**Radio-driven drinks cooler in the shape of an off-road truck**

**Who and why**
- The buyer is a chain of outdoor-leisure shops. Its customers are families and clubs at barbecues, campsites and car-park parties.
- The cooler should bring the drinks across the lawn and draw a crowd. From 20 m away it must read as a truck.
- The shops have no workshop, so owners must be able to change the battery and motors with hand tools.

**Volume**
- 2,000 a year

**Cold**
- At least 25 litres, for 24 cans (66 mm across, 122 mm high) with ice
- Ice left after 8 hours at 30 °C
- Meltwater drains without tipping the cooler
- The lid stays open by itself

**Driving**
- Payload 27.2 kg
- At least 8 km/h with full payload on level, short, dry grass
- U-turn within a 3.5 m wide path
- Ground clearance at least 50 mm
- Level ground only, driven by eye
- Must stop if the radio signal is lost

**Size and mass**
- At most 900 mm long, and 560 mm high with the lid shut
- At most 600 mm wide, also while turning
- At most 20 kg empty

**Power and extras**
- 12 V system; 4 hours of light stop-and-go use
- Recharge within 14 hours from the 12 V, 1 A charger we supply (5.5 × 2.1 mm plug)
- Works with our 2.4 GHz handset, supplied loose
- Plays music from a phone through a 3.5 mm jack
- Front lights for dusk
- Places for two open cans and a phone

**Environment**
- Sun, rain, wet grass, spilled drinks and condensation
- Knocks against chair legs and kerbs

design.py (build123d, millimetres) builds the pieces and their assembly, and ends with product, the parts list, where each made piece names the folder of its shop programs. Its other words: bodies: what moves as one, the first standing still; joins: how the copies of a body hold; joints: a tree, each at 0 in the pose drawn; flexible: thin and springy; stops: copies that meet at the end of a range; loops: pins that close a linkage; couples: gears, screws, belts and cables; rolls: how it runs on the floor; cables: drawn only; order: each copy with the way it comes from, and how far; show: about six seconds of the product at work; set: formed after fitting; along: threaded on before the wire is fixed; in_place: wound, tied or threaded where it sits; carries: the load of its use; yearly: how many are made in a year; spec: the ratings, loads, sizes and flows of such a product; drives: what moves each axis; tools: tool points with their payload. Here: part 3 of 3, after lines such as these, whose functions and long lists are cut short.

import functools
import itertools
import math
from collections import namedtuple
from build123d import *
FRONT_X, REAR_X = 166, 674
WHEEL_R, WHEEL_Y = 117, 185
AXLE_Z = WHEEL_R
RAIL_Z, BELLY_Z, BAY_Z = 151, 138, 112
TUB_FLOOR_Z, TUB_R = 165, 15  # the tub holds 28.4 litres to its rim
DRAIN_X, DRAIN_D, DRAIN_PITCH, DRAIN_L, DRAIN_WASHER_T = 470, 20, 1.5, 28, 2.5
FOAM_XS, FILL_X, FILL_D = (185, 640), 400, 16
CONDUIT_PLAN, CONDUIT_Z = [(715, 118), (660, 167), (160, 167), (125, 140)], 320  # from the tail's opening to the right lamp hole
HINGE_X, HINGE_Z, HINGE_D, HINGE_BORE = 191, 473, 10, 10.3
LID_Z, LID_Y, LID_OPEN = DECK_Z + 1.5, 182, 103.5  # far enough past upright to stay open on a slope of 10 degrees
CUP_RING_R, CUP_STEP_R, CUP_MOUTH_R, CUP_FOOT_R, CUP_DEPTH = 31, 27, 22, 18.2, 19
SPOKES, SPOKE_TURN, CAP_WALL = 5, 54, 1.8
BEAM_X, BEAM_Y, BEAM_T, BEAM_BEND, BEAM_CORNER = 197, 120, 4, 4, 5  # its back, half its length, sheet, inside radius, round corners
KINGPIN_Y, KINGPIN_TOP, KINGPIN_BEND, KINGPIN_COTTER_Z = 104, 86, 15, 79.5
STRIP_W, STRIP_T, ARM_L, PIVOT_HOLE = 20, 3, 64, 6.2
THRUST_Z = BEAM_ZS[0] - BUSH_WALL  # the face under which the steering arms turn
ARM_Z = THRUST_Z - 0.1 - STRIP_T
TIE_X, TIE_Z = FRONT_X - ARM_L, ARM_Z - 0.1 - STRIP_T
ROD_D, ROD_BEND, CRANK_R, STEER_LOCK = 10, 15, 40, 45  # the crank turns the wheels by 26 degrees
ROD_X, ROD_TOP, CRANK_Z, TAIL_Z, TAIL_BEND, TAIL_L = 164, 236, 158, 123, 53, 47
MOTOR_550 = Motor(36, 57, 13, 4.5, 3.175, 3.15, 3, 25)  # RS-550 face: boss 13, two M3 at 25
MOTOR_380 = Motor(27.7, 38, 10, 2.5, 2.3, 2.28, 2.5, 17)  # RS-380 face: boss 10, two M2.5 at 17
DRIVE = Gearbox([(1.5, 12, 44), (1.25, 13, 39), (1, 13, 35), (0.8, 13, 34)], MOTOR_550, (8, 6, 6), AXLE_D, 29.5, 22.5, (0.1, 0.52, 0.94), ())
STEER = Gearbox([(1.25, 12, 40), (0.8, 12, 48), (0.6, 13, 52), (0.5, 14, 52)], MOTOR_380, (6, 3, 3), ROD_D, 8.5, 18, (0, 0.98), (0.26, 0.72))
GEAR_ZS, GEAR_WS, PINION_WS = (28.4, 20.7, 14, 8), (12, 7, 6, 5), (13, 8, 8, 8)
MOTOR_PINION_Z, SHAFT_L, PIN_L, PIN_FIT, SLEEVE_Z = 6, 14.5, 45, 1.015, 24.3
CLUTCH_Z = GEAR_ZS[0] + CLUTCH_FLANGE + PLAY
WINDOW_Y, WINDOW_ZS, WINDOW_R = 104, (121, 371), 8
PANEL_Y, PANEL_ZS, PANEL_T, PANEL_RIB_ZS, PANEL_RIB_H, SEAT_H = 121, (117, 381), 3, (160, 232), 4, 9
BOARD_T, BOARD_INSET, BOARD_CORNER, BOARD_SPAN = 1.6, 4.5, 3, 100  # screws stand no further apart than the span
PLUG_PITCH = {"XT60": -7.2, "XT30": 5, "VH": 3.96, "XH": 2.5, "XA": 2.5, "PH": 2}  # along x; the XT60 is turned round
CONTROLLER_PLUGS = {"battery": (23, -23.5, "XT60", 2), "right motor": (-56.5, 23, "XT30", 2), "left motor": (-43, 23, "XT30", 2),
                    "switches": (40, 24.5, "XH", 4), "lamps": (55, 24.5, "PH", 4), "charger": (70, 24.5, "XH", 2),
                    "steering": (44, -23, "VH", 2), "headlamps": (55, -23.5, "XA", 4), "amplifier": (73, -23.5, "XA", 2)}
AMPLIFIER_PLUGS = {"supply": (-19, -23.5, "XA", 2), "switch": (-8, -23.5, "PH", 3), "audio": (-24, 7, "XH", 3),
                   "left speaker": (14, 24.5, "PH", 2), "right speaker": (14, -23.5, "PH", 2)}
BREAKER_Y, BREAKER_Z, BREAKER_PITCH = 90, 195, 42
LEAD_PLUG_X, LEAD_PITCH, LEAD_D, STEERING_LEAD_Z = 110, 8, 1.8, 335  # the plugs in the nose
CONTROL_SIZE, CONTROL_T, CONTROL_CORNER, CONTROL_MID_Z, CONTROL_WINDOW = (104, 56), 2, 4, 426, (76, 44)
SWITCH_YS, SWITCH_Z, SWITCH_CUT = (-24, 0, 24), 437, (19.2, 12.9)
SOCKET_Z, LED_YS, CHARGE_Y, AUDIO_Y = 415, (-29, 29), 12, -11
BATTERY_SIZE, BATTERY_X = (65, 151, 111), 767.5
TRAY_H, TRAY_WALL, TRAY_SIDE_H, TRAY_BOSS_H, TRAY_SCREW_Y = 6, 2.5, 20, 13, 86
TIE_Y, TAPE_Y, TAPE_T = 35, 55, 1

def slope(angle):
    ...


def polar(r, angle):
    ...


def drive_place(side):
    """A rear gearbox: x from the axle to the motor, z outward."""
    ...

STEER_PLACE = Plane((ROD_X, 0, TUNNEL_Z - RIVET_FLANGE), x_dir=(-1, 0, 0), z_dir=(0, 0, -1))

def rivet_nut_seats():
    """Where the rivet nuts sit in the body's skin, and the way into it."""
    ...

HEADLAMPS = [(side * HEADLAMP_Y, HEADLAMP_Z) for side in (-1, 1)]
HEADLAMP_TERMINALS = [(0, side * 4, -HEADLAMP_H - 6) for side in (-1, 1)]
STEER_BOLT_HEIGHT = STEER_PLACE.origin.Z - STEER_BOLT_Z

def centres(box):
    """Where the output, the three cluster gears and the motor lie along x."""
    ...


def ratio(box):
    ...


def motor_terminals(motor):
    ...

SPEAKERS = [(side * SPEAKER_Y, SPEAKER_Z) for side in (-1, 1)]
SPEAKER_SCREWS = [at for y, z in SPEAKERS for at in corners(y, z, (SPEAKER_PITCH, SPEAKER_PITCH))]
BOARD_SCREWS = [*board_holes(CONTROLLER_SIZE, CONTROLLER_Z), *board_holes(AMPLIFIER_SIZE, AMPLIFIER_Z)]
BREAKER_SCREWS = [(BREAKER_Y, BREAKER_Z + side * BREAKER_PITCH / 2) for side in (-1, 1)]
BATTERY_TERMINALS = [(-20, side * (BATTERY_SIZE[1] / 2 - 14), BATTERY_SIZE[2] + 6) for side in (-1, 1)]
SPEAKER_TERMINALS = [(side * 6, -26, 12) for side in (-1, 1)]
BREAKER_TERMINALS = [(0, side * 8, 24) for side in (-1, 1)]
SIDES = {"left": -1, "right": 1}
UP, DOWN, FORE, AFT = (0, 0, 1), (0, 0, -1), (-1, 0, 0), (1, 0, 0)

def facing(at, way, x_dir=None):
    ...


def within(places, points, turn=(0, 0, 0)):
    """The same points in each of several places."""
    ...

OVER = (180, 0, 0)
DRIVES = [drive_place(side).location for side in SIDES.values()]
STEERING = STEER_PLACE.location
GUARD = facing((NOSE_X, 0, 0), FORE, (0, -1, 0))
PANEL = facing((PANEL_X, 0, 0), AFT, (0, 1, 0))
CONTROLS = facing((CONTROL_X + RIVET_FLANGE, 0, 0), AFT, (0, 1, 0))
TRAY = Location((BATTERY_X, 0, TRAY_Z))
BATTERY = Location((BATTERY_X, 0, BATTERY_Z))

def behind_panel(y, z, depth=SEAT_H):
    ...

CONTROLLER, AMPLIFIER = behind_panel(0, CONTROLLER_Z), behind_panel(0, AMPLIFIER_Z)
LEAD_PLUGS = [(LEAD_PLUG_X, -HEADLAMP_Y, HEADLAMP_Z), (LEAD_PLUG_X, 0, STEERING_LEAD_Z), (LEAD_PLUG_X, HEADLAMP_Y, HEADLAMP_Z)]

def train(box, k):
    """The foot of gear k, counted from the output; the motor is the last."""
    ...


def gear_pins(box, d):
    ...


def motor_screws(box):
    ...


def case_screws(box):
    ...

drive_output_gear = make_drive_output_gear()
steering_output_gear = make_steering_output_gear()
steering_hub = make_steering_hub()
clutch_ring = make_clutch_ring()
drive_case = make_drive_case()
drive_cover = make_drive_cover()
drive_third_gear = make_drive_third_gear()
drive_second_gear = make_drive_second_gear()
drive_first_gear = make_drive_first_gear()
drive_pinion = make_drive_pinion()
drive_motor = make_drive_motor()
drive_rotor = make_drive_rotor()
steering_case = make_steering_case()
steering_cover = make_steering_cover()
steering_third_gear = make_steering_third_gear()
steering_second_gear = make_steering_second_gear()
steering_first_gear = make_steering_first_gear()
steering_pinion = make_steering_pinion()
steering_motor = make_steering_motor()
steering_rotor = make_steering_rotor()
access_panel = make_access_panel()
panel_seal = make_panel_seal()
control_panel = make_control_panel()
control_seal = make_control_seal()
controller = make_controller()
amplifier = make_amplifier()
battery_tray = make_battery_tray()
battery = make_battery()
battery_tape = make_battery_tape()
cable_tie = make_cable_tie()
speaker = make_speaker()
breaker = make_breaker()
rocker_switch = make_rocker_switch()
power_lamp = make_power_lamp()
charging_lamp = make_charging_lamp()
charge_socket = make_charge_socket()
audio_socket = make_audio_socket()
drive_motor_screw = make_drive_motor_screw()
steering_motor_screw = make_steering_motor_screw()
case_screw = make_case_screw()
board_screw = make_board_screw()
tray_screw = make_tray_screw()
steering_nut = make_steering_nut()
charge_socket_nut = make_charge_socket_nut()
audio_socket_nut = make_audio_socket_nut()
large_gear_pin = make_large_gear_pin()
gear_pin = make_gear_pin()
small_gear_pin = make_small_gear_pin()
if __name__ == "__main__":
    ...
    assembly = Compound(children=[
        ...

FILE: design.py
        facing((ROD_X, STEER.hub_r + 0.1, STEER_BOLT_HEIGHT), (0, 1, 0)) * steering_nut,  # Steering nut-1

        *[place * drive_case for place in DRIVES],  # Drive case
        *[place * drive_cover for place in DRIVES],  # Drive cover
        *[place * drive_output_gear for place in DRIVES],  # Drive output gear
        *[place * train(DRIVE, 1) * drive_third_gear for place in DRIVES],  # Drive third gear
        *[place * train(DRIVE, 2) * drive_second_gear for place in DRIVES],  # Drive second gear
        *[place * train(DRIVE, 3) * drive_first_gear for place in DRIVES],  # Drive first gear
        *[place * train(DRIVE, 4) * Pos(0, 0, MOTOR_PINION_Z) * drive_pinion for place in DRIVES],  # Drive pinion
        *[place * train(DRIVE, 4) * drive_motor for place in DRIVES],  # Drive motor
        *[place * train(DRIVE, 4) * drive_rotor for place in DRIVES],  # Drive rotor
        *[place * drive_motor_screw for place in within(DRIVES, motor_screws(DRIVE))],  # Drive motor screw
        STEERING * steering_case,  # Steering case-1
        STEERING * steering_cover,  # Steering cover-1
        STEERING * steering_hub,  # Steering hub-1
        STEERING * Pos(0, 0, CLUTCH_Z) * clutch_ring,  # Clutch ring-1
        STEERING * steering_output_gear,  # Steering output gear-1
        STEERING * train(STEER, 1) * steering_third_gear,  # Steering third gear-1
        STEERING * train(STEER, 2) * steering_second_gear,  # Steering second gear-1
        STEERING * train(STEER, 3) * steering_first_gear,  # Steering first gear-1
        STEERING * train(STEER, 4) * Pos(0, 0, MOTOR_PINION_Z) * steering_pinion,  # Steering pinion-1
        STEERING * train(STEER, 4) * steering_motor,  # Steering motor-1
        STEERING * train(STEER, 4) * steering_rotor,  # Steering rotor-1
        *[place * steering_motor_screw for place in within([STEERING], motor_screws(STEER))],  # Steering motor screw
        *[place * large_gear_pin for place in within(DRIVES, gear_pins(DRIVE, 8))],  # Large gear pin
        *[place * gear_pin for place in within(DRIVES, gear_pins(DRIVE, 6)) + within([STEERING], gear_pins(STEER, 6))],  # Gear pin
        *[place * small_gear_pin for place in within([STEERING], gear_pins(STEER, 3))],  # Small gear pin
        *[place * case_screw for place in within(DRIVES, case_screws(DRIVE)) + within([STEERING], case_screws(STEER))],  # Case screw

        TRAY * battery_tray,  # Battery tray-1
        *[facing((BATTERY_X, side * TRAY_SCREW_Y, BAY_Z), DOWN) * tray_screw for side in SIDES.values()],  # Tray screw
        *[TRAY * Pos(0, side * TAPE_Y, TRAY_H) * battery_tape for side in SIDES.values()],  # Battery tape
        BATTERY * battery,  # Battery-1
        *[TRAY * Pos(0, side * TIE_Y, 0) * cable_tie for side in SIDES.values()],  # Cable tie
        PANEL * access_panel,  # Access panel-1
        PANEL * Pos(0, sum(WINDOW_ZS) / 2) * panel_seal,  # Panel seal-1
        CONTROLLER * controller,  # Controller-1
        AMPLIFIER * amplifier,  # Amplifier-1
        *[behind_panel(y, z) * speaker for y, z in SPEAKERS],  # Speaker
        behind_panel(BREAKER_Y, BREAKER_Z) * breaker,  # Breaker-1
        *[behind_panel(y, z, SEAT_H + BOARD_T) * board_screw for y, z in SPEAKER_SCREWS + BOARD_SCREWS + BREAKER_SCREWS],  # Board screw
        CONTROLS * Pos(0, CONTROL_MID_Z) * control_panel,  # Control panel-1
        CONTROLS * Pos(0, CONTROL_MID_Z) * control_seal,  # Control seal-1
        *[CONTROLS * Pos(y, SWITCH_Z, CONTROL_T) * rocker_switch for y in SWITCH_YS],  # Rocker switch
        CONTROLS * Pos(LED_YS[0], SOCKET_Z, -1) * power_lamp,  # Power lamp-1
        CONTROLS * Pos(LED_YS[1], SOCKET_Z, -1) * charging_lamp,  # Charging lamp-1
        CONTROLS * Pos(CHARGE_Y, SOCKET_Z, CONTROL_T) * charge_socket,  # Charge socket-1
        CONTROLS * Location((CHARGE_Y, SOCKET_Z, 0), OVER) * charge_socket_nut,  # Charge socket nut-1
        CONTROLS * Pos(AUDIO_Y, SOCKET_Z, CONTROL_T) * audio_socket,  # Audio socket-1
        CONTROLS * Location((AUDIO_Y, SOCKET_Z, 0), OVER) * audio_socket_nut,  # Audio socket nut-1
    ])


# ---------------------------------------------------------------- the product

def copies(name, first, last=None):
    return [f"{name}-{n}" for n in range(first, (last or first) + 1)]


def put(names, way, travel):
    return {"put": [names] if isinstance(names, str) else names, "from": list(way), "travel": travel}


def made(name, material, finish):
    return {name: {"folder": name.lower().replace(" ", "_"), "material": material, "finish": finish}}


def thread(male, d, pitch, start, end):
    return {"male": male, "d": d, "pitch": pitch, "from": list(start), "to": list(end)}


def motor_threads(motor, pitch):
    return [thread(False, motor.screw_d, pitch, (0, side * motor.screw_pitch / 2, 0), (0, side * motor.screw_pitch / 2, -5)) for side in (-1, 1)]


def hinge(name, on, at, axis, **more):
    return {"name": name, "type": "hinge", "on": on, "moves": name, "at": list(at), "axis": list(axis), **more}


# A gearbox: its name, the pieces' prefix and number, its sizes, place, output joint and gear pins, and its first case screw
Unit = namedtuple("Unit", "name kind n box place output pins screw")
UNITS = [Unit("left drive", "Drive", 1, DRIVE, drive_place(-1), "left rear wheel", ["Large gear pin-1", *copies("Gear pin", 1, 2)], 1),
         Unit("right drive", "Drive", 2, DRIVE, drive_place(1), "right rear wheel", ["Large gear pin-2", *copies("Gear pin", 3, 4)], 7),
         Unit("steering", "Steering", 1, STEER, STEER_PLACE, "steering", ["Gear pin-5", *copies("Small gear pin", 1, 2)], 13)]
TRAIN = ["output gear", "third gear", "second gear", "first gear", "pinion"]


def part(unit, name):
    return f"{unit.kind} {name}-{unit.n}"


def shafts(unit):
    """The joints of a gearbox, from its output to its motor."""
    return [unit.output, *[f"{unit.name} {name}" for name in (*TRAIN[1:4], "rotor")]]

def gearbox_steps(unit):
    way = tuple(unit.place.z_dir)
    output, crank = [put(part(unit, "output gear"), way, 50)], []
    if unit.box is STEER:
        output = [{"group": "clutch", "steps": [{"put": ["Steering hub-1"]}, put("Clutch ring-1", way, 40), *output]}, put("@clutch", way, 50)]
        # the rod goes in until it meets the case's floor, and is bolted on the bench
        crank = [put("Steering rod-1", way, 70), put("Steering bolt-1", (0, -1, 0), 30), put("Steering nut-1", (0, 1, 0), 20)]
    return {"group": f"{unit.name} gearbox", "steps": [
        {"put": [part(unit, "case")]},
        {"group": f"{unit.name} motor", "steps": [{"put": [part(unit, "motor"), part(unit, "rotor")]}, put(part(unit, "pinion"), way, 30)]},
        put(f"@{unit.name} motor", -unit.place.z_dir, 30),
        put(copies(f"{unit.kind} motor screw", 2 * unit.n - 1, 2 * unit.n), way, 35),  # with thread locker
        put(unit.pins, way, 30),
        *[put(part(unit, name), way, 50) for name in TRAIN[3:0:-1]],  # greased
        *output,
        put(part(unit, "cover"), way, 55),
        put(copies("Case screw", unit.screw, unit.screw + 2 * len(unit.box.ears) - 1), way, 50),
        *crank]}


def trim(n):
    """What snaps into wheel n."""
    return [f"Hubcap-{n}", f"Brake disc-{n}", *copies("Disc screw", SPOKES * (n - 1) + 1, SPOKES * n)]


def wheel_steps(n, side):
    out, back = (0, side, 0), (0, -side, 0)
    return [put(f"Wheel-{n}", out, 120), put(f"Washer-{n}", out, 40), {"put": [f"Cotter pin-{n}"], "path": [[-16, 0, 0], [0, 40 * side, 0]]},
            {"group": f"hubcap {n}", "steps": [{"put": trim(n)[:1]}, put(trim(n)[1], back, 20), put(trim(n)[2:], back, 20)]},
            put(f"@hubcap {n}", out, 40)]


TAIL_WAY = [polar(60, TAIL_BEND)[1], 0, -polar(60, TAIL_BEND)[0]]
ZINC, YELLOW_ZINC, STEEL = "zinc steel", "yellow zinc", "mild steel S235"
BAR = "structural steel S355"  # bright drawn
MOTOR_NAMES = {"Drive": "brushed DC motor RS-550 12 V 75 W 17000 rpm", "Steering": "brushed DC motor RS-380 12 V 4 W 3000 rpm"}


# ---------------------------------------------------------------- wiring

def pad(board, plug, k):
    """Pin k of a plug, counted from 0."""
    x, y, series, _ = plug
    return (board * Pos(x + k * PLUG_PITCH[series], y, BOARD_T)).position


def spot(place, at):
    return (place * Pos(*at)).position


def wire(d, colour, *route):
    """A wire along a route, with bends of three and a half diameters."""
    route = [Vector(*at) for at in route]
    ways = [(b - a).normalized() for a, b in zip(route, route[1:])]
    points = [(route[0], ways[0])]
    for corner, before, after in zip(route[1:], ways, ways[1:]):
        back = 3.5 * d * slope(before.get_angle(after) / 2)
        points += [(corner - before * back, before), (corner + after * back, after)]
    points.append((route[-1], ways[-1]))
    return {"d": d, "finish": f"{colour} plastic", "through": [["frame", [round(v, 2) for v in at], [round(v, 3) for v in way]] for at, way in points]}


def lane(at, x):
    """The same point, moved along the product to x."""
    return Vector(x, at.Y, at.Z)


def jumper(start, end, x, colour, d=1.4):
    """Two terminals that both look forward, joined in the plane at x."""
    return wire(d, colour, start, lane(start, x), lane(end, x), end)


def control(y, z, depth):
    return spot(CONTROLS, (y, z, -depth))


# Each lead between the body and the access panel runs forward to the foam and back. The panel then comes out by 250 and lies
# behind the tail with its sockets up, where every plug is in sight and in reach.
LOOP_X, OVER_MOTORS_Z = FOAM_XS[1] + 8, 260


def back_to(end, x):
    """The return leg of a service loop that turns at x; to the lowest plugs it dips behind the drive motors."""
    if end.Z >= OVER_MOTORS_Z:
        return [lane(end, x), end]
    return [(x, end.Y, OVER_MOTORS_Z), (754, end.Y, OVER_MOTORS_Z), lane(end, 776), end]


def power_wires():
    plus, minus = (spot(BATTERY, at) for at in BATTERY_TERMINALS[::-1])
    fuse_out, fuse_in = (spot(behind_panel(BREAKER_Y, BREAKER_Z), at) for at in BREAKER_TERMINALS)
    inlet = [pad(CONTROLLER, CONTROLLER_PLUGS["battery"], k) for k in (0, 1)]
    low, high = OVER_MOTORS_Z + 2, 305
    wires = [wire(3, "red", plus, (plus.X, plus.Y, low), (LOOP_X, plus.Y + 5, low), (LOOP_X, BREAKER_Y, high), (755, BREAKER_Y, high), lane(fuse_in, 755), fuse_in),
             wire(3, "red", fuse_out, lane(fuse_out, 762), (762, 108, 252), (762, 30, 252), lane(inlet[1], 762), inlet[1]),
             wire(3, "black", minus, (minus.X, minus.Y, 252), (minus.X, -80, 264), (minus.X - 25, -80, 280), (LOOP_X, -80, 280), *back_to(inlet[0], LOOP_X))]
    for place, name in zip(DRIVES, SIDES):
        # the motors face each other, so the left one is wired the other way round
        ends = [spot(place * train(DRIVE, 4), at) for at in motor_terminals(MOTOR_550)][::SIDES[name]]
        for k, (end, colour) in enumerate(zip(ends, ("red", "black"))):
            start = pad(CONTROLLER, CONTROLLER_PLUGS[f"{name} motor"], k)
            outer = end.X > ends[1 - k].X
            x, y, z = LOOP_X + 4 * (not outer), 3.5 * (SIDES[name] - 1), 385 + 4 * outer
            wires.append(wire(2.4, colour, start, lane(start, x), (x, y, z), (end.X, y, z), (end.X, y, end.Z), end))
    return wires


def forward_wires():
    """Three pairs through the conduit. Each ends at a plug in the nose, with slack to draw that out of its lamp's or motor's hole."""
    wires = []
    lamps = [[spot(GUARD * Pos(u, v, -CUP_DEPTH), at) for at in HEADLAMP_TERMINALS] for u, v in HEADLAMPS[::-1]]
    motor = [spot(STEERING * train(STEER, 4), at) for at in motor_terminals(MOTOR_380)]
    pairs = [(lamps[0], "headlamps", 2, -60), (motor, "steering", 0, 30), (lamps[1], "headlamps", 0, 60)]
    for n, (ends, socket, pin, turn_y) in enumerate(pairs):
        for k, (up, colour) in enumerate(((-1, "red"), (1, "black"))):
            start, end, z = pad(CONTROLLER, CONTROLLER_PLUGS[socket], pin + k), ends[k], CONDUIT_Z + up
            rear, *way, front = [Vector(x, y + 2.4 * (1 - n), z) for x, y in CONDUIT_PLAN]
            rear, front = (mouth + (mouth - bend).normalized() * (24 - 4 * n) for mouth, bend in ((rear, way[0]), (front, way[-1])))
            plug, x = Vector(LEAD_PLUGS[n]) + (0, 0, up * LEAD_PITCH / 2), LOOP_X + 22 - 6 * n - 3 * k
            last = [end] if socket == "headlamps" else [lane(plug, end.X), end]
            wires.append(wire(LEAD_D, colour, *back_to(start, x)[::-1], (x, 66 + 4 * n, z), (rear.X, 66 + 4 * n, z), rear, *way, front,
                              (front.X, turn_y, z), (165 + 3 * k, turn_y, z), lane(plug, 165 + 3 * k), *last))
    return wires


def panel_wires():
    wires = []
    leads = [(control(AUDIO_Y + 1.6 * (1 - k), SOCKET_Z, 14), pad(AMPLIFIER, AMPLIFIER_PLUGS["audio"], k), colour) for k, colour in enumerate(("white", "black", "red"))]
    for k, (side, colour) in enumerate(((-1, "red"), (1, "black"))):
        main, speakers, lights = (control(y + side * 3.5, SWITCH_Z, 15.1) for y in SWITCH_YS[::-1])
        power, charging = (control(y + side * 1.25, SOCKET_Z, 5) for y in LED_YS)
        leads += [(main, pad(CONTROLLER, CONTROLLER_PLUGS["switches"], k), "red"),
                  (lights, pad(CONTROLLER, CONTROLLER_PLUGS["switches"], k + 2), "yellow"),
                  (speakers, pad(AMPLIFIER, AMPLIFIER_PLUGS["switch"], k), "blue"),
                  (power, pad(CONTROLLER, CONTROLLER_PLUGS["lamps"], k), colour),
                  (charging, pad(CONTROLLER, CONTROLLER_PLUGS["lamps"], k + 2), colour),
                  (control(CHARGE_Y + 2 * side, SOCKET_Z, 11), pad(CONTROLLER, CONTROLLER_PLUGS["charger"], k), colour)]
        wires.append(jumper(pad(CONTROLLER, CONTROLLER_PLUGS["amplifier"], k), pad(AMPLIFIER, AMPLIFIER_PLUGS["supply"], k), 781 - 2 * k, colour))
        for (name, way), (y, z) in zip(SIDES.items(), SPEAKERS):
            start, end, x = spot(behind_panel(y, z), SPEAKER_TERMINALS[k]), pad(AMPLIFIER, AMPLIFIER_PLUGS[f"{name} speaker"], k), 770 - 2 * k
            wires.append(wire(1.4, colour, start, lane(start, x), (x, 20 * way, (start.Z + end.Z) / 2 + 12), lane(end, x), end))
    for n, (start, end, colour) in enumerate(leads):
        # down behind the phone well and forward beneath it
        x, z = (767, 378) if start.Z > CONTROL_MID_Z else (771.5, 374)
        turn = LOOP_X + 8 + 2 * n
        wires.append(wire(1.4, colour, start, lane(start, x), (x, start.Y, z), (turn, start.Y, z), *back_to(end, turn)))
    return wires


product = {
    "name": "Remote-controlled rover cooler",
    "yearly": 2000,
    "pieces": {
        **made("Body", "HDPE", "white plastic"),
        **made("Lid", "HDPE", "#08267a plastic"),
        **made("Hinge rod", "stainless steel 304", "stainless steel 304"),
        **made("Guard", "PP", "black plastic"),
        **made("Lamp reflector", "ABS", "chrome"),
        **made("Roof lens", "acrylic", "clear"),
        **made("Wheel", "HDPE", "black plastic"),
        **made("Hubcap", "ABS", "chrome"),
        **made("Brake disc", "ABS", "#6d7275 plastic"),
        **made("Rear axle", "alloy steel 42CrMo4", ZINC),
        **made("Axle beam", STEEL, ZINC),
        **made("Kingpin", BAR, YELLOW_ZINC),
        **made("Steering arm", STEEL, YELLOW_ZINC),
        **made("Tie bar", STEEL, YELLOW_ZINC),
        **made("Tie tab", STEEL, YELLOW_ZINC),
        **made("Steering rod", BAR, YELLOW_ZINC),
        **{name: piece for kind in MOTOR_NAMES for name, piece in {
            **made(f"{kind} case", "PA6", "black plastic"),
            **made(f"{kind} cover", "PA6", "black plastic"),
            **made(f"{kind} output gear", "PA6" if kind == "Drive" else "PA6-GF30", "white plastic"),
            **made(f"{kind} third gear", "acetal (POM)", "white plastic"),
            **made(f"{kind} second gear", "PA6", "white plastic"),
            **made(f"{kind} first gear", "acetal (POM)", "white plastic"),
            **made(f"{kind} pinion", "steel C45", "steel C45")}.items()},
        **made("Steering hub", "PA6-GF30", "white plastic"),
        **made("Battery tray", "ABS", "black plastic"),
        **made("Access panel", "ABS", "white plastic"),
        **made("Control panel", "ABS", "black plastic"),
        **made("Controller", "FR4", "green plastic"),
        **made("Amplifier", "FR4", "green plastic"),

        "Body foam": {"bought": "two-part polyurethane resin for the body, foamed rigid to 38 g a litre", "finish": "#e6d9a8 plastic", "grams": 640},
        "Lid foam": {"bought": "two-part polyurethane resin for the lid, foamed rigid to 38 g a litre", "finish": "#e6d9a8 plastic", "grams": 190},
        "Foam plug": {"bought": "spin-weld hole plug 16", "material": "HDPE", "finish": "white plastic", "grams": 1.1},
        "Conduit": {"bought": "corrugated cable conduit 13 x 10", "material": "PA6", "finish": "black plastic", "grams": 14, "flexible": True},
        "Lead plug": {"bought": "sealed two-way inline connector 3 A", "material": "PA6", "finish": "black plastic", "grams": 3},
        "Gasket": {"bought": "hollow silicone seal profile 9 x 0.5, 40 Shore A, joined to a ring", "material": "silicone", "finish": "black rubber", "grams": 21},
        "Panel seal": {"bought": "self-adhesive closed-cell EPDM sponge strip 4 x 3", "material": "foam", "finish": "black rubber", "grams": 1},
        "Control seal": {"bought": "self-adhesive closed-cell EPDM sponge strip 3 x 1.5", "material": "foam", "finish": "black rubber", "grams": 0.2},
        "Kingpin bush": {"bought": f"flanged clip bearing 10 x 12 for {BEAM_T} mm sheet", "material": "PA6", "finish": "black plastic", "grams": 0.3},
        "Clutch ring": {"bought": "tolerance ring 38 x 40 x 8, slipping at 5.5 N m", "material": "spring steel", "finish": "stainless steel 304", "grams": 3.1,
                        "flexible": True},
        "Drain plug": {"bought": "drain plug M20 x 1.5", "material": "PP", "finish": "black plastic", "grams": 12,
                       "threads": [thread(True, DRAIN_D, DRAIN_PITCH, (0, 0, 0), (0, 0, -DRAIN_L))]},
        "Drain washer": {"bought": "EPDM washer 20 x 38 x 2.5", "material": "rubber EPDM", "finish": "black rubber", "grams": 2.5},
        "Hinge cap": {"bought": f"push-on axle cap for {HINGE_D} mm rod", "material": "PA6", "finish": "black plastic", "grams": 5},
        "Rivet nut": {"bought": "knurled flat-head rivet nut M4", "material": "aluminium 5052-H32", "finish": "aluminium", "grams": 0.6, "set": True,
                      "threads": [thread(False, 4, 0.7, (0, 0, -5.5), (0, 0, -11.5))]},
        "Slot bush": {"bought": "oval snap bushing 10.3 x 26 for 3 mm sheet", "material": "PA6", "finish": "black plastic", "grams": 0.4},
        "Headlamp": {"bought": "sealed snap-in LED lamp 30 mm 12 V 1 W", "material": "PC", "finish": "white plastic", "grams": 16},
        "Cotter pin": {"bought": "split pin ISO 1234 3.2 x 16", "material": STEEL, "finish": ZINC, "grams": 1.1, "set": True},
        "Drive motor": {"bought": MOTOR_NAMES["Drive"], "material": STEEL, "finish": ZINC, "grams": 150, "threads": motor_threads(MOTOR_550, 0.5)},
        "Drive rotor": {"bought": MOTOR_NAMES["Drive"], "material": "steel C45", "finish": "steel C45", "grams": 70},
        "Steering motor": {"bought": MOTOR_NAMES["Steering"], "material": STEEL, "finish": ZINC, "grams": 50, "threads": motor_threads(MOTOR_380, 0.45)},
        "Steering rotor": {"bought": MOTOR_NAMES["Steering"], "material": "steel C45", "finish": "steel C45", "grams": 22},
        "Battery": {"bought": "lithium iron phosphate battery 12 V 12 Ah, 151 x 65 x 111, protection 20 A, 50 A for 10 s", "material": "ABS",
                    "finish": "dark grey plastic", "grams": 1700},
        "Battery tape": {"bought": "double-sided acrylic foam tape 19 x 1", "material": "foam", "finish": "grey plastic", "grams": 0.7},
        "Cable tie": {"bought": "cable tie 4.8 x 450", "material": "PA6", "finish": "white plastic", "grams": 2.7, "flexible": True},
        "Speaker": {"bought": "weatherproof loudspeaker 57 mm 8 ohm 5 W, plastic cone", "material": STEEL, "finish": "black paint", "grams": 110},
        "Breaker": {"bought": "self-resetting thermal fuse 12 V 20 A", "material": "bakelite", "finish": "black plastic", "grams": 22},
        "Rocker switch": {"bought": "SWITCH rocker", "finish": "black plastic"},
        "Power lamp": {"bought": "LED 5", "finish": "green plastic"},
        "Charging lamp": {"bought": "LED 5", "finish": "red plastic"},
        "Charge socket": {"bought": "JACK 5.5x2.1"},
        "Charge socket nut": {"bought": "ISO4035 M8x1"},
        "Audio socket": {"bought": "stereo jack socket 3.5 mm, panel mount", "material": "brass C360", "finish": "nickel", "grams": 3,
                         "threads": [thread(True, 6, 0.5, (0, 0, 0), (0, 0, -7))]},
        "Audio socket nut": {"bought": "jack nut M6 x 0.5", "material": "brass C360", "finish": "nickel", "grams": 0.4,
                             "threads": [thread(False, 6, 0.5, (0, 0, 0), (0, 0, 2))]},
        "Panel screw": {"bought": "ISO7045 M4x16", "finish": "blackened steel"},
        "Steering bolt": {"bought": "ISO4762 M4x25"},
        "Steering nut": {"bought": "ISO10511 M4"},
        "Pivot bolt": {"bought": "ISO7045 M6x16"},
        "Pivot nut": {"bought": "ISO7040 M6"},
        "Drive motor screw": {"bought": "ISO7045 M3x6"},
        "Steering motor screw": {"bought": "ISO7045 M2.5x6"},
        "Case screw": {"bought": "TAPPING 2.9x13"},
        "Disc screw": {"bought": "TAPPING 2.9x9.5"},
        "Board screw": {"bought": "TAPPING 2.9x9.5"},
        "Tray screw": {"bought": "TAPPING 4.2x13"},
        "Washer": {"bought": "ISO7089 M10"},
        "Large gear pin": {"bought": "ISO2338 8x45"},
        "Gear pin": {"bought": "ISO2338 6x45"},
        "Small gear pin": {"bought": "hardened dowel pin ISO 8734 3 x 45", "material": "bearing steel 100Cr6", "finish": "bearing steel 100Cr6",
                           "grams": 2.5},
        "Stop pin": {"bought": "slotted spring pin ISO 8752 2.5 x 16", "material": "spring steel", "finish": "blackened steel", "grams": 0.4},
    },
    "bodies": {
        "frame": ["Body-1"],
        "lid": ["Lid-1", "Lid foam-1", "Gasket-1", "Foam plug-2"],
        "steering": ["Steering rod-1", "Steering hub-1", "Clutch ring-1", "Steering output gear-1", "Steering bolt-1", "Steering nut-1"],
        "tie bar": ["Tie bar-1", "Tie tab-1", "Slot bush-1"],
        **{f"{name} kingpin": [f"Kingpin-{n}", f"Stop pin-{n}", f"Steering arm-{n}", f"Pivot bolt-{n}", f"Pivot nut-{n}",
                               f"Washer-{n}", f"Washer-{n + 4}", f"Cotter pin-{n}", f"Cotter pin-{n + 4}"] for n, name in enumerate(SIDES, 1)},
        **{f"{name} front wheel": [f"Wheel-{n}", *trim(n)] for n, name in enumerate(SIDES, 1)},
        **{f"{name} rear wheel": [f"Wheel-{n + 2}", *trim(n + 2), f"Drive output gear-{n}"] for n, name in enumerate(SIDES, 1)},
        **{shafts(unit)[k]: [part(unit, TRAIN[k])] for unit in UNITS for k in (1, 2, 3)},
        **{shafts(unit)[4]: [part(unit, "rotor"), part(unit, "pinion")] for unit in UNITS},
    },
    "joins": [
        ["Foam plug-1", "Body-1", "weld"], ["Foam plug-2", "Lid-1", "weld"], ["Tie tab-1", "Tie bar-1", "weld"], ["Slot bush-1", "Tie tab-1", "snap"],
        ["Conduit-1", "Body foam-1", "glue"],  # the foam bonds to it as it rises
        ["Panel seal-1", "Access panel-1", "glue"], ["Control seal-1", "Control panel-1", "glue"],
        ["Clutch ring-1", "Steering hub-1", "press"], ["Steering output gear-1", "Clutch ring-1", "press"],
        ["Gasket-1", "Lid-1", "press"],  # stretched on; its back also has an adhesive made for polyethylene
        ["Hinge rod-1", "Body-1", "press"],  # the skin relaxes in time, and then the caps alone keep the rod in
        *[[name, "Body-1", "stake"] for name in copies("Rivet nut", 1, len(rivet_nut_seats()))],  # pulled up with a tool; their knurl is not drawn
        *[join for n in (1, 2) for join in (
            [f"Hinge cap-{n}", "Hinge rod-1", "press"],  # a steel claw washer in the cap bites the rod
            [f"Steering arm-{n}", f"Kingpin-{n}", "weld"],  # from below only, so that the arm's top stays flat under its bush
            [f"Headlamp-{n}", "Guard-1", "snap"],
            [f"Stop pin-{n}", f"Kingpin-{n}", "press"], [f"Battery tape-{n}", "Battery-1", "glue"], [f"Battery tape-{n}", "Battery tray-1", "glue"],
            [f"Cable tie-{n}", "Battery-1", "tie"], [f"Cable tie-{n}", "Battery tray-1", "tie"])],
        *[join for n in (1, 2, 3, 4) for join in (
            [f"Lamp reflector-{n}", "Body-1", "snap"], [f"Roof lens-{n}", f"Lamp reflector-{n}", "glue"], [f"Hubcap-{n}", f"Wheel-{n}", "snap"],
            [f"Kingpin bush-{n}", "Axle beam-1", "snap"])],
        *[[part(unit, "pinion"), part(unit, "rotor"), "press"] for unit in UNITS],
        *[[name, "Control panel-1", "snap"] for name in copies("Rocker switch", 1, 3)],
        ["Power lamp-1", "Control panel-1", "glue"], ["Charging lamp-1", "Control panel-1", "glue"],
    ],
    "joints": [
        *[hinge(f"{name} rear wheel", "frame", (REAR_X, side * WHEEL_Y, AXLE_Z), (0, -1, 0)) for name, side in SIDES.items()],
        hinge("steering", "frame", (ROD_X, 0, STEER_BOLT_HEIGHT), DOWN, range=[-STEER_LOCK, STEER_LOCK]),
        *[hinge(f"{name} kingpin", "frame", (FRONT_X, side * KINGPIN_Y, THRUST_Z), UP) for name, side in SIDES.items()],
        hinge("tie bar", "left kingpin", (TIE_X, -KINGPIN_Y, ARM_Z), UP),
        *[hinge(f"{name} front wheel", f"{name} kingpin", (FRONT_X, side * WHEEL_Y, AXLE_Z), (0, -1, 0)) for name, side in SIDES.items()],
        hinge("lid", "frame", (HINGE_X, 0, HINGE_Z), (0, -1, 0), range=[0, LID_OPEN], holds_by="hand"),
        *[hinge(shafts(unit)[k], "frame", unit.place.from_local_coords((centres(unit.box)[k], 0, (*GEAR_ZS, 0)[k])), DOWN if unit.box is STEER else (0, -1, 0))
          for unit in UNITS for k in (1, 2, 3, 4)],
    ],
    "stops": [{"joint": "lid", "at": 0, "between": ["Lid-1", "Body-1"]}, {"joint": "lid", "at": LID_OPEN, "between": ["Lid-1", "Body-1"]},
              *[{"joint": "steering", "at": -side * STEER_LOCK, "between": [f"Steering arm-{n}", "Axle beam-1"]} for n, side in enumerate(SIDES.values(), 1)]],
    "loops": [{"between": ["tie bar", "right kingpin"], "at": [TIE_X, KINGPIN_Y, ARM_Z], "axis": list(UP)},
              {"type": "slot", "between": ["tie bar", "steering"], "at": [ROD_X - CRANK_R, 0, TIE_Z + 1.5 * STRIP_T], "axis": list(UP), "along": list(AFT)}],
    "couples": [{"follows": shafts(unit)[k + 1], "drive": shafts(unit)[k], "ratio": -wheel_count / pinion_count, "between": [part(unit, TRAIN[k + 1]), part(unit, TRAIN[k])]}
                for unit in UNITS for k, (_, pinion_count, wheel_count) in enumerate(unit.box.stages)],
    # Four stages pass on 81 %. Drive: 42 mN m at 17000 rpm through 77.5:1 give 2.6 N m at 220 rpm, or 9.7 km/h; on paving the tyres slip at the peak.
    # Steering: 12.7 mN m at 3000 rpm through 198:1 give 2 N m, and lock to lock in a second; the bridge's current limit sets the peak.
    "drives": [*[{"joint": unit.output, "by": [part(unit, "motor"), part(unit, "rotor")], "rated": 2.6, "peak": 8, "speed": round(6 * 17000 / ratio(DRIVE))} for unit in UNITS[:2]],
               {"joint": "steering", "by": ["Steering motor-1", "Steering rotor-1"], "rated": 2, "peak": 4, "speed": round(6 * 3000 / ratio(STEER))}],
    "rolls": {"along": list(FORE), "wheels": [[f"{name} {end} wheel", f"Wheel-{2 * k + n}"] for k, end in enumerate(("front", "rear")) for n, name in enumerate(SIDES, 1)]},
    "tools": [{"on": "Body-1", "at": [445, 0, TUB_FLOOR_Z], "payload_kg": 27.2}],
    "carries": [{"on": ["Body-1"], "newtons": 267}],
    "spec": {"size": [813, 483, 508], "grams": 17100, "volts": 12, "run_hours": 4,  # at a mean draw of 30 W, with a fifth of the battery in hand
             "loads": [{"joint": unit.output, "newton_metres": peak} for unit, peak in zip(UNITS, (8, 8, 4))]},
    # Rails: 12 V from the battery through the 20 A thermal fuse, 3 mm wires and an XT60 plug to the controller (16 A rated, held to 44 A at the peak);
    #   12 V switched, 3 A fuse, through the main switch, which is also the stop: both relays drop and short the motors;
    #   a watchdog timer in the coils' supply drops them too, 0.5 s after the last pulse that the program gives on a message from the handset;
    #   3.3 V, 50 mA, from an AMS1117 for the microcontroller and the 2.4 GHz receiver; 1 A from the charge socket through a diode.
    # Drive motors: reversing relays K1, K2 (40 A) and the half bridge Q1, Q7; each motor has an 11 A resetting fuse, an XT30 plug and 2.4 mm wires.
    #   A shunt and comparator cut each pulse at 44 A, which is the peak of 8 N m on both wheels, and report the current to the microcontroller.
    # Steering motor: DRV8871 limited to 1.1 A, plug "steering". Headlamps: light switch, plug "headlamps". The three pairs pass through the conduit.
    # Speakers: TPA3110 on the amplifier, fed by plug "amplifier" through the speaker switch.
    # Like the ride-on toys whose running gear it has, it is for level ground and is steered by eye: there are no brakes, encoders or centring spring.
    # The handset, with the same 2.4 GHz module, and the charger are supplied loose and are not part of the vehicle.
    # Soft start and stop, the three speeds (the lowest while it steers), and the stops on a lost signal and while charging need a program,
    #   which is not part of this design
    "cables": [*power_wires(), *forward_wires(), *panel_wires()],
    "order": [
        {"put": ["Body-1"]},
        {"put": ["Conduit-1"], "in_place": "threaded"},
        {"put": ["Body foam-1"], "in_place": "poured"},
        put("Foam plug-1", DOWN, 20),
        put("Drain washer-1", DOWN, 20),
        put("Drain plug-1", DOWN, 40),
        put(copies("Rivet nut", 1, 4), FORE, 20),
        put(copies("Rivet nut", 5, 8), DOWN, 130),
        put(copies("Rivet nut", 9, 16), AFT, 35),
        put(copies("Rivet nut", 17, 20), DOWN, 30),
        # each plug is mated outside its hole and pushed back in
        {"put": ["Lead plug-2"], "path": [[ROD_X - centres(STEER)[-1] - LEAD_PLUG_X, 0, 0], [0, 0, -220]]},
        put(["Lead plug-1", "Lead plug-3"], FORE, 110),
        gearbox_steps(UNITS[2]),
        put("@steering gearbox", DOWN, 160),
        put(copies("Panel screw", 5, 8), DOWN, 130),
        {"group": "guard", "steps": [{"put": ["Guard-1"]}, put(copies("Headlamp", 1, 2), FORE, 55)]},
        put("@guard", FORE, 50),
        put(copies("Panel screw", 1, 4), FORE, 45),
        put(copies("Lamp reflector", 1, 4), FORE, 30),
        put(copies("Roof lens", 1, 4), FORE, 30),
        *[step for unit in UNITS[:2] for step in (gearbox_steps(unit), put(f"@{unit.name} gearbox", unit.place.z_dir, 190))],
        {"group": "controls", "steps": [
            {"put": ["Control panel-1"]}, put(copies("Rocker switch", 1, 3), AFT, 25), put(["Power lamp-1", "Charging lamp-1"], FORE, 15),
            put(["Charge socket-1", "Audio socket-1"], AFT, 25), put(["Charge socket nut-1", "Audio socket nut-1"], FORE, 20), put("Control seal-1", FORE, 25)]},
        put("@controls", AFT, 40),
        put(copies("Panel screw", 13, 16), AFT, 35),
        {"group": "battery", "steps": [
            {"put": ["Battery tray-1"]}, put(copies("Battery tape", 1, 2), UP, 20), put("Battery-1", UP, 25), {"put": copies("Cable tie", 1, 2), "in_place": "tied"}]},
        {"put": ["@battery"], "path": [[0, 0, 8], [90, 0, 0]]},
        put(copies("Tray screw", 1, 2), DOWN, 30),
        {"group": "panel", "steps": [
            {"put": ["Access panel-1"]}, put("Panel seal-1", FORE, 25), put(["Controller-1", "Amplifier-1", "Breaker-1", *copies("Speaker", 1, 2)], FORE, 20),
            put(copies("Board screw", 1, len(SPEAKER_SCREWS + BOARD_SCREWS + BREAKER_SCREWS)), FORE, 40)]},
        put("@panel", AFT, 45),  # the leads are plugged in while it lies behind the tail, the battery's last
        put(copies("Panel screw", 9, 12), AFT, 20),
        {"group": "lid", "steps": [{"put": ["Lid-1"]}, {"put": ["Lid foam-1"], "in_place": "poured"}, put(["Foam plug-2", "Gasket-1"], DOWN, 25)]},
        put("@lid", UP, 70),
        put("Hinge rod-1", (0, -1, 0), 380),
        *[put(f"Hinge cap-{n}", (0, side, 0), 35) for n, side in enumerate(SIDES.values(), 1)],
        put("Rear axle-1", (0, -1, 0), 420),
        *[step for n, side in enumerate(SIDES.values(), 3) for step in wheel_steps(n, side)],
        {"group": "front axle", "steps": [
            {"put": ["Axle beam-1"]},
            put(copies("Kingpin bush", 1, 2), DOWN, 15),
            put(copies("Kingpin bush", 3, 4), UP, 15),
            *[step for n, side in enumerate(SIDES.values(), 1) for step in (
                {"group": f"knuckle {n}", "steps": [{"put": [f"Kingpin-{n}"]}, put(f"Steering arm-{n}", UP, 90),
                                                    put(f"Stop pin-{n}", AFT, 20)]},  # the hardened pin goes in after welding and plating
                put(f"@knuckle {n}", DOWN, 80), put(f"Cotter pin-{n + 4}", (-side, 0, 0), 40))],
            {"group": "tie bar", "steps": [{"put": ["Tie bar-1"]}, put("Tie tab-1", UP, 20), put("Slot bush-1", UP, 20)]},
            put("@tie bar", DOWN, 30),
            put(copies("Pivot bolt", 1, 2), UP, 25),
            put(copies("Pivot nut", 1, 2), DOWN, 20)]},  # tightened, then eased
        {"put": ["@front axle"], "path": [[-3.5, 0, 0], [0, 0, -15], TAIL_WAY, [0, 0, -100]]},  # its slot is hooked over the steering rod's tail
        put(copies("Panel screw", 17, 20), DOWN, 40),
        *[step for n, side in enumerate(SIDES.values(), 1) for step in (put(f"Washer-{n + 4}", (0, side, 0), 100), *wheel_steps(n, side))],
    ],
    "show": [{"light": True, "seconds": 0.5}, {"move": {"roll": 400}, "seconds": 1.5}, {"move": {"steering": STEER_LOCK}, "seconds": 0.6},
             {"move": {"steering": -STEER_LOCK}, "seconds": 1}, {"move": {"steering": 0}, "seconds": 0.6},
             {"move": {"lid": LID_OPEN}, "seconds": 1.2}, {"move": {"lid": 0}, "seconds": 1}, {"move": {"roll": 0}, "seconds": 1.5}],
}
